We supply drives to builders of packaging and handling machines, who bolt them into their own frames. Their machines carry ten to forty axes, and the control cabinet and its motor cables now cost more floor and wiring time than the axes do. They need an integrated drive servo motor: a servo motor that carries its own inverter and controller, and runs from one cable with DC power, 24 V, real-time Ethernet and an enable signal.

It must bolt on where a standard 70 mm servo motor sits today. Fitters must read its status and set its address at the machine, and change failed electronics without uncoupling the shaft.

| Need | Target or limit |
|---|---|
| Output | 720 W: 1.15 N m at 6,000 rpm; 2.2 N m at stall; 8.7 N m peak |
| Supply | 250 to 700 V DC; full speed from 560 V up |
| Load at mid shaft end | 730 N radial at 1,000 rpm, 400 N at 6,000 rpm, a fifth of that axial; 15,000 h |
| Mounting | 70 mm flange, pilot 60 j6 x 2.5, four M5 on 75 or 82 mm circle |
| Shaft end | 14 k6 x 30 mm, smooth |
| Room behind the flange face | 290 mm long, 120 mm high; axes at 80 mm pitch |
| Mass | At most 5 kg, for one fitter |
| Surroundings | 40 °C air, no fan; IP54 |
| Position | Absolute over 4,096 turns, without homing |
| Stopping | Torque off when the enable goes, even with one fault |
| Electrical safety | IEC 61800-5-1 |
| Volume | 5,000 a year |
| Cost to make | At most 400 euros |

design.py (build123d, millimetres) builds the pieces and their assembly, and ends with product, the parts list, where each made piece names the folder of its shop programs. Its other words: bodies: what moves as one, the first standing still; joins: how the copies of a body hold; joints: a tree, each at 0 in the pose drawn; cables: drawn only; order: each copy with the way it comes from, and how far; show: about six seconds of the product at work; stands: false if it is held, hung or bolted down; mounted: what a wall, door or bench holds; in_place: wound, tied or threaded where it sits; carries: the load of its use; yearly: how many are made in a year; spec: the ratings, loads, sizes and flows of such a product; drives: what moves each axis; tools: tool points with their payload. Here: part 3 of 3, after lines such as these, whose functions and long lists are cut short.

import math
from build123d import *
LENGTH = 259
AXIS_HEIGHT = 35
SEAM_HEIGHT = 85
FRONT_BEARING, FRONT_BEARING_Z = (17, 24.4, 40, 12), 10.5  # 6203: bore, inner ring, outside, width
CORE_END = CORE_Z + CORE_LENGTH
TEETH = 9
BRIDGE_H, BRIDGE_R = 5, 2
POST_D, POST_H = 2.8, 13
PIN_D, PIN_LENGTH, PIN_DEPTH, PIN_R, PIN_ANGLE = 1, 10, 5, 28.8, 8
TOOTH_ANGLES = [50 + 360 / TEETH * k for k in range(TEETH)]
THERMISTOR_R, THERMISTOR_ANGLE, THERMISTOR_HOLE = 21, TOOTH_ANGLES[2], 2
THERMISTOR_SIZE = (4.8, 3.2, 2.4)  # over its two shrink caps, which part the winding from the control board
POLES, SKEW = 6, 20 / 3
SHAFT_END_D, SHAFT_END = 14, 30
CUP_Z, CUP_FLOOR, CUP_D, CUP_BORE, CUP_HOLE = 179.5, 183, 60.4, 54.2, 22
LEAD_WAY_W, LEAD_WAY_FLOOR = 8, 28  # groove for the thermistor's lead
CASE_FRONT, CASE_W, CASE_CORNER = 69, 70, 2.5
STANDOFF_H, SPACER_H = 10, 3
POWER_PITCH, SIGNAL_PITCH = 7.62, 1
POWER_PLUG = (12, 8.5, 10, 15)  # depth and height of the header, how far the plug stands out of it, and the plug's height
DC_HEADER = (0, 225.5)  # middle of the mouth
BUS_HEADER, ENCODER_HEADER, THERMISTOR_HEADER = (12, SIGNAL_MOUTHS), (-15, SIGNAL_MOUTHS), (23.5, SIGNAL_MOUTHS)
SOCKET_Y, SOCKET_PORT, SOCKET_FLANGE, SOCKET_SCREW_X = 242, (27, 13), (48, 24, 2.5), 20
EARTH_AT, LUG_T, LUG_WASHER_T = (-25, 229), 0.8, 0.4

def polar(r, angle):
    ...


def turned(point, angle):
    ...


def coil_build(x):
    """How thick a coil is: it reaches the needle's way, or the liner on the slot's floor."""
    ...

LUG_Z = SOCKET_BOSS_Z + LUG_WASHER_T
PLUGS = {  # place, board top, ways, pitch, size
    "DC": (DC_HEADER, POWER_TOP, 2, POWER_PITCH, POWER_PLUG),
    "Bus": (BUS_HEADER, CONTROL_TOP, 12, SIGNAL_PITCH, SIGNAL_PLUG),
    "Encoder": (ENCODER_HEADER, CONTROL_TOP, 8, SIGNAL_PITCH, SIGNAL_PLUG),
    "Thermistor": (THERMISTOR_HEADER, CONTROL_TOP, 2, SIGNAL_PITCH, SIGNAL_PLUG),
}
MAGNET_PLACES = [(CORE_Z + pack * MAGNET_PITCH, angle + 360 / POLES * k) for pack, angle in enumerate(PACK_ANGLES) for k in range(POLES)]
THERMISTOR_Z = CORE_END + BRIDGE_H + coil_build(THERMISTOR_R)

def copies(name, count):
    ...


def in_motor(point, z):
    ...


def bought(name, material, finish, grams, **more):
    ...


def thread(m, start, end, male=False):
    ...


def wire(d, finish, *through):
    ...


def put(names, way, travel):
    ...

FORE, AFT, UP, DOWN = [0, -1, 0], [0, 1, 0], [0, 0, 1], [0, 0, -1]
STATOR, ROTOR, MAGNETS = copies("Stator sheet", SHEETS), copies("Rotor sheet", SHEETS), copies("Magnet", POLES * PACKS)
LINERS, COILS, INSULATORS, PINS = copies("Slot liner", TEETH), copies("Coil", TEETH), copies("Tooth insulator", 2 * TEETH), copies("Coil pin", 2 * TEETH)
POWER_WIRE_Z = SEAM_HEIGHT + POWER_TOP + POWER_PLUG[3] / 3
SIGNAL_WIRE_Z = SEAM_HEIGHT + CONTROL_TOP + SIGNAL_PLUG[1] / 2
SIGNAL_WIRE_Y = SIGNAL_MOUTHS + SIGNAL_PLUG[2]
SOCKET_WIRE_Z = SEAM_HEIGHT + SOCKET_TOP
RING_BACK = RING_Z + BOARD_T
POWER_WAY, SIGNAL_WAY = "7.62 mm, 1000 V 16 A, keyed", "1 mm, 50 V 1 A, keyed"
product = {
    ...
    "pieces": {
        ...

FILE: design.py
        "Spacer": bought("surface-mount spacer M2 x 3, tinned", "steel", "tin", 0.28, threads=[thread(2, SPACER_H, 0)]),
        "Status screw": {"bought": "ISO7045 M2x3"},
        "Stack header": bought("board stacking header 2 x 10, 1.27 mm, 10 mm high", "PA6-GF30 V0", "black plastic", 0.8),
        "Stack socket": bought("board stacking socket 2 x 10, 1.27 mm", "PA6-GF30 V0", "black plastic", 0.6),
        "Status header": bought("board stacking header 2 x 5, 1.27 mm, 3 mm high", "PA6-GF30 V0", "black plastic", 0.15),
        "Status socket": bought("board stacking socket 2 x 5, 1.27 mm", "PA6-GF30 V0", "black plastic", 0.1),
        "Address switch": bought("DIP switch, 4 ways, 1.27 mm, surface mount", "PBT-GF30 V0", "#b3262c plastic", 0.25),
        **{f"{name} {half}": bought(f"wire-to-board {half}, {ways} ways, {POWER_WAY if size == POWER_PLUG else SIGNAL_WAY}", "PA6-GF30 V0", "#3f8f4a plastic" if size == POWER_PLUG else "white plastic", round(ways * pitch * size[1] / 70, 2))
           for name, (_, _, ways, pitch, size) in PLUGS.items() for half in ("header", "plug")},
        "Nose screw": {"bought": "ISO4762 M4x16", "finish": "stainless steel"},
        "Cover screw": {"bought": "ISO4762 M4x12", "finish": "stainless steel"},
        "Corner screw": {"bought": "ISO4762 M4x10", "finish": "stainless steel"},
        "Warning label": bought("hot-surface warning label ISO 7010 W017, 18 mm, printed polyester, self-adhesive, 150 C", "PET", "#f2c200 plastic", 0.04),
        "Window washer": {"bought": "NYLON M3"},
        "Window screw": {"bought": "ISO7045 M3x5", "finish": "brass"},
    },
    "bodies": {
        "frame": ["Housing-1"],
        "rotor": ["Shaft-1", "Rotor key-1", *ROTOR, *MAGNETS, "Bandage-1", *copies("Balancing ring", 2), "Front bearing inner-1", "Rear bearing inner-1", "Shaft circlip-1", "Encoder hub-1", "Encoder hub screw-1", "Shaft cap-1"],
    },
    "joins": [
        *[[a, b, "glue"] for stack in (STATOR, ROTOR) for a, b in zip(stack, stack[1:])],  # bonding varnish on the sheets
        *[[sheet, "Housing-1", "press"] for sheet in STATOR],
        *[[piece, "Shaft-1", "press"] for piece in (*ROTOR, *copies("Balancing ring", 2), "Front bearing inner-1", "Rear bearing inner-1", "Shaft cap-1")],
        *[[magnet, f"Balancing ring-{end}", "glue"] for end, pack in ((1, MAGNETS[:POLES]), (2, MAGNETS[-POLES:])) for magnet in pack],
        *[["Bandage-1", magnet, "glue"] for magnet in MAGNETS],
        *[[insulator, STATOR[-1 if k < TEETH else 0], "glue"] for k, insulator in enumerate(INSULATORS)],  # impregnating resin
        *[[coil, piece, "glue"] for k, coil in enumerate(COILS) for piece in (LINERS[k], INSULATORS[k], INSULATORS[k + TEETH])],  # impregnating resin
        *[[pin, INSULATORS[k // 2], "glue"] for k, pin in enumerate(PINS)],
        *[[pin, "Connection ring-1", "solder"] for pin in PINS],
        ["Motor header-1", "Connection ring-1", "solder"],
        ["Winding sleeve-1", "Connection ring-1", "glue"],  # impregnating resin
        ["Thermistor-1", "Coil-3", "glue"],
        ["Front bearing outer-1", "Front shield-1", "press"],
        ["Insulating foil-1", "Tray-1", "glue"], ["Barrier foil-1", "Control board-1", "glue"], ["Warning label-1", "Cover-1", "glue"],  # self-adhesive
        ["Thermal pad-1", "Heat spreader-1", "glue"],  # it sticks by its own tack until the cover clamps it
        *[[piece, "Power board-1", "solder"] for piece in ("Power module-1", "Motor plug-1", "DC header-1", "Stack header-1", *copies("Discharge resistor", 2))],
        *[[piece, "Control board-1", "solder"] for piece in ("Bus header-1", "Encoder header-1", "Thermistor header-1", "Stack socket-1", "Status header-1", *copies("Spacer", 2))],
        *[[piece, "Status board-1", "solder"] for piece in ("Status socket-1", "Address switch-1")],
        *[[f"{name} plug-1", f"{name} header-1", "snap"] for name in PLUGS],
    ],
    "joints": [{"name": "shaft", "type": "hinge", "on": "frame", "moves": "rotor", "at": [0, FRONT_BEARING_Z, AXIS_HEIGHT], "axis": FORE}],
    "drives": [{"joint": "shaft", "by": ["Stator sheet-100", "Bandage-1"], "rated": 1.15, "peak": 8.7, "speed": 6000 * 6, "brake": False}],
    "tools": [{"on": "Shaft-1", "at": [0, -SHAFT_END / 2, AXIS_HEIGHT], "payload_kg": 74}],
    # Rails, all from the hybrid socket:
    #   DC bus 250 to 700 V, 3 A (12 A peak): DC plug, a fuse in each pole, 6 uF of film capacitors, power module.
    #   Two 150 kohm resistors in series lie across the capacitors for good, and discharge them to 60 V in 4.4 s.
    #   24 V, 0.4 A: bus plug, 1 A fuse, series diode; the control board makes 8 V for the encoder and 3.3 V for logic, the power board 15 V and 5 V behind its barrier.
    #   Earth: green-yellow lead to its own screw in the tray, and the strap from there to the housing; second earth at the stud on the flange.
    # Motor, 3 A at stall and 12 A peak: power module, motor plug and header, connection ring, nine coils in star.
    # Encoder: eight-core lead to the encoder plug. Winding thermistor: twin lead to its plug, and an input of the processor.
    # 25 A in any leg, or 820 V on the bus, trips the module; the processor's break input latches that.
    # Stop: the inverter enable comes by the bus plug and works two channels, each read back: one cuts the gate drivers' supply,
    # the other the gate signals. Either alone keeps all switches off. No brake, no fan.
    "cables": [
        wire(1.2, "white plastic", *[(in_motor(polar(THERMISTOR_R, THERMISTOR_ANGLE), z), AFT) for z in (THERMISTOR_Z + THERMISTOR_SIZE[2], RING_BACK + 6)], ((9, 173.5, 57.5), (-0.55, 0.4, 0.75)),
             *[((2.5, y, AXIS_HEIGHT + LEAD_WAY_FLOOR + 1.2), AFT) for y in (CUP_Z + 1, 195)], ((2.8, 202, 70), (0, 0.3, 1)), ((3.8, 207.8, 82), (0.15, 0.2, 1)),
             ((11, 208.5, 90), (1, -0.2, 0.4)), ((18, 199, SIGNAL_WIRE_Z), FORE), ((18, 182, SIGNAL_WIRE_Z), FORE), ((THERMISTOR_HEADER[0], SIGNAL_WIRE_Y, SIGNAL_WIRE_Z), FORE)),
        wire(2.6, "grey plastic", ((-2, 203, AXIS_HEIGHT + 18.1), UP), ((-2, 203.5, 68), (0, 0.15, 1)), ((-2.5, 207.8, 82), (-0.15, 0.25, 1)), ((-9.5, 208.5, 92), (-0.8, -0.3, 0.55)),
             ((ENCODER_HEADER[0], 198, SIGNAL_WIRE_Z), FORE), ((ENCODER_HEADER[0], SIGNAL_WIRE_Y, SIGNAL_WIRE_Z), FORE)),
        *[wire(1.8, colour, ((x, SOCKET_Y + 4, SOCKET_WIRE_Z), UP), ((x, DC_HEADER[1] + POWER_PLUG[2], POWER_WIRE_Z), FORE))
          for x, colour in ((POWER_PITCH / 2, "red plastic"), (-POWER_PITCH / 2, "blue plastic"))],
        wire(2.8, "#2f7d4a plastic", ((10, SOCKET_Y + 3, SOCKET_WIRE_Z), UP), ((13, SOCKET_Y - 10, SIGNAL_WIRE_Z), FORE), ((13, 175, SIGNAL_WIRE_Z), FORE), ((BUS_HEADER[0], SIGNAL_WIRE_Y, SIGNAL_WIRE_Z), FORE)),
        wire(1.8, "green-yellow plastic", ((-10, SOCKET_Y + 4, SOCKET_WIRE_Z), UP), ((-17.5, SOCKET_Y + 4.5, 88), (-1, 0, 0)), ((EARTH_AT[0], EARTH_AT[1] + 11, SEAM_HEIGHT + LUG_Z + 1.7), FORE)),
        *[wire(0.75, "copper", (in_motor(turned((23.5, side * 2), a), CORE_END + BRIDGE_H + coil_build(23.5)), AFT), (in_motor(polar(PIN_R - PIN_D / 2, a + side * PIN_ANGLE), CORE_END + POST_H + 0.7), [-polar(1, a)[0], 0, polar(1, a)[1]]))
          for a in TOOTH_ANGLES for side in (-1, 1)],
    ],
    # The sheets leave the die bonded into packs and go in as such. The housing stands on its rear end while the rotor is let in on a mandrel.
    # The case is built and tested apart; the two signal leads are drawn up through it, plugs and all, as it is lowered
    "order": [
        {"put": ["Housing-1"]},
        {"group": "ring", "steps": [{"put": ["Connection ring-1"]}, put("Motor header-1", AFT, 10)]},
        {"group": "stator", "steps": [
            {"put": STATOR[:1]}, *[put(sheet, AFT, 2) for sheet in STATOR[1:]],
            put(LINERS, AFT, 105), put(INSULATORS[:TEETH], AFT, 10), put(INSULATORS[TEETH:], FORE, 10), put(PINS, AFT, 10),
            *[{"put": [coil], "in_place": "wound"} for coil in COILS], put("Thermistor-1", AFT, 15), put("@ring", AFT, 10),
            put("Winding sleeve-1", AFT, 30),
        ]},
        put("@stator", FORE, 155), put("Stator screw-1", UP, 12),
        {"group": "rear end", "steps": [{"put": ["Rear shield-1"]}, put("Shim-1", FORE, 20), put("Wave washer-1", FORE, 20), put("Shield O-ring-2", FORE, 55)]},
        put("@rear end", AFT, 60), put(copies("Rear shield screw", 4), AFT, 15),
        {"group": "rotor", "steps": [
            {"put": ["Shaft-1"]}, put("Balancing ring-1", AFT, 160), put("Rotor key-1", [-1, 0, 0], 10), *[put(sheet, AFT, 155) for sheet in ROTOR],
            *[put(magnet, [-polar(1, a)[0], 0, polar(1, a)[1]], 10) for magnet, (_, a) in zip(MAGNETS, MAGNET_PLACES)],
            put("Balancing ring-2", AFT, 55), {"put": ["Bandage-1"], "in_place": "wound"}, put(["Rear bearing inner-1", "Rear bearing outer-1"], AFT, 30),
        ]},
        {"group": "drive end", "steps": [
            {"put": ["Front shield-1"]}, put(["Front bearing inner-1", "Front bearing outer-1", "Front bearing seal-1"], AFT, 25), put("Bore circlip-1", AFT, 15),
            put("Shield O-ring-1", AFT, 15), put("@rotor", AFT, 65), put("Shaft circlip-1", FORE, 45),
        ]},
        put("@drive end", FORE, 175), put(copies("Flange screw", 4), FORE, 35),
        put(["Encoder body-1", "Encoder hub-1"], AFT, 45), put("Encoder hub screw-1", AFT, 40), put(copies("Encoder screw", 2), AFT, 50),

        put("Cap O-ring-1", AFT, 10), put("Rear cap-1", AFT, 10), put(copies("Sealing washer", 4), AFT, 10), put(copies("Rear cap screw", 4), AFT, 15),
        put("Thermal break-1", UP, 15), put("Tray seal-1", UP, 10), put("Lug washer-2", UP, 10),
        {"group": "module", "steps": [{"put": ["Heat spreader-1"]}, put("Power module-1", DOWN, 10), put(copies("Module screw", 2), DOWN, 15)]},
        {"group": "power board", "steps": [
            {"put": ["Power board-1"]}, put(["DC header-1", "Stack header-1", "Module seat-1", *copies("Discharge resistor", 2)], UP, 15), put("Motor plug-1", DOWN, 10), put("@module", UP, 15),
        ]},
        {"group": "control board", "steps": [
            {"put": ["Control board-1"]}, put(["Stack socket-1", "Barrier foil-1"], DOWN, 10),
            put(["Bus header-1", "Encoder header-1", "Thermistor header-1", "Status header-1", *copies("Spacer", 2)], UP, 10),
        ]},
        {"group": "status board", "steps": [{"put": ["Status board-1"]}, put("Status socket-1", DOWN, 10), put("Address switch-1", UP, 10)]},
        {"group": "case", "steps": [
            {"put": ["Tray-1"]}, put("Insulating foil-1", UP, 15), put("Socket gasket-1", DOWN, 15), put("Hybrid socket-1", DOWN, 15), put(copies("Socket screw", 2), DOWN, 15),
            put("Lug washer-1", UP, 10), put("Earth lug-1", UP, 10), put("Earth screw-1", UP, 10),
            put("@power board", UP, 35), put(copies("Board screw", 2), UP, 20), put(copies("Standoff", 4), UP, 20),
            {"put": ["DC plug-1"], "path": [[0, 9, 0], [0, 0, 25]]},
            put("@control board", UP, 15), put(copies("Board screw", 6)[2:], UP, 15), {"put": ["Bus plug-1"], "path": [[0, 4, 0], [0, 0, 15]]},
            put("@status board", UP, 10), put(copies("Status screw", 2), UP, 10),
        ]},
        put("@case", UP, 35), put(copies("Tray screw", 4), UP, 35),
        put("Lug washer-3", UP, 25), put("Earth strap-1", UP, 30), put(copies("Strap screw", 2), UP, 35),
        {"put": ["Encoder plug-1", "Thermistor plug-1"], "path": [[0, 4, 0], [0, 0, 15]]},
        put(["Thermal pad-1", "Cover gasket-1"], UP, 25), put("Cover-1", UP, 25),
        put([f"{name} screw-{k}" for name in ("Nose", "Cover", "Corner") for k in (1, 2)], UP, 30),
        put("Warning label-1", UP, 10),
        put("Window gasket-1", UP, 10), put("Window-1", UP, 10), put("Window washer-1", UP, 10), put("Window screw-1", UP, 10),
        *[put(name, UP, 20) for name in ("Earth stud-1", "Toothed washer-1", "Stud lock nut-1", "Earth washer-1", "Earth washer-2", "Earth nut-1")],
        put("Shaft cap-1", FORE, 35),
    ],
    "show": [
        {"light": True, "seconds": 0.4},
        *[{"move": {"shaft": 90 * k}, "seconds": 0.45} for k in range(1, 5)],
        {"move": {"shaft": 1440}, "seconds": 2, "steady": True},
        {"move": {"shaft": 0}, "seconds": 2},
    ],
    "carries": [{"on": ["Shaft-1"], "newtons": 730}],
    "stands": False,
    "mounted": ["Front shield-1"],
    "spec": {
        "size": [CASE_W, LENGTH + SHAFT_END + 1, None], "grams": 4200, "volts": 700, "watts": 720, "ip": 54,
        "mates": [["Front shield-1", "PCD 82"]],
        "loads": [{"on": "Shaft-1", "newtons": 730, "way": DOWN, "at": [0, -SHAFT_END / 2, AXIS_HEIGHT]}, {"on": "Shaft-1", "newtons": 146, "way": AFT}, {"joint": "shaft", "newton_metres": 8.7}],
    },
}
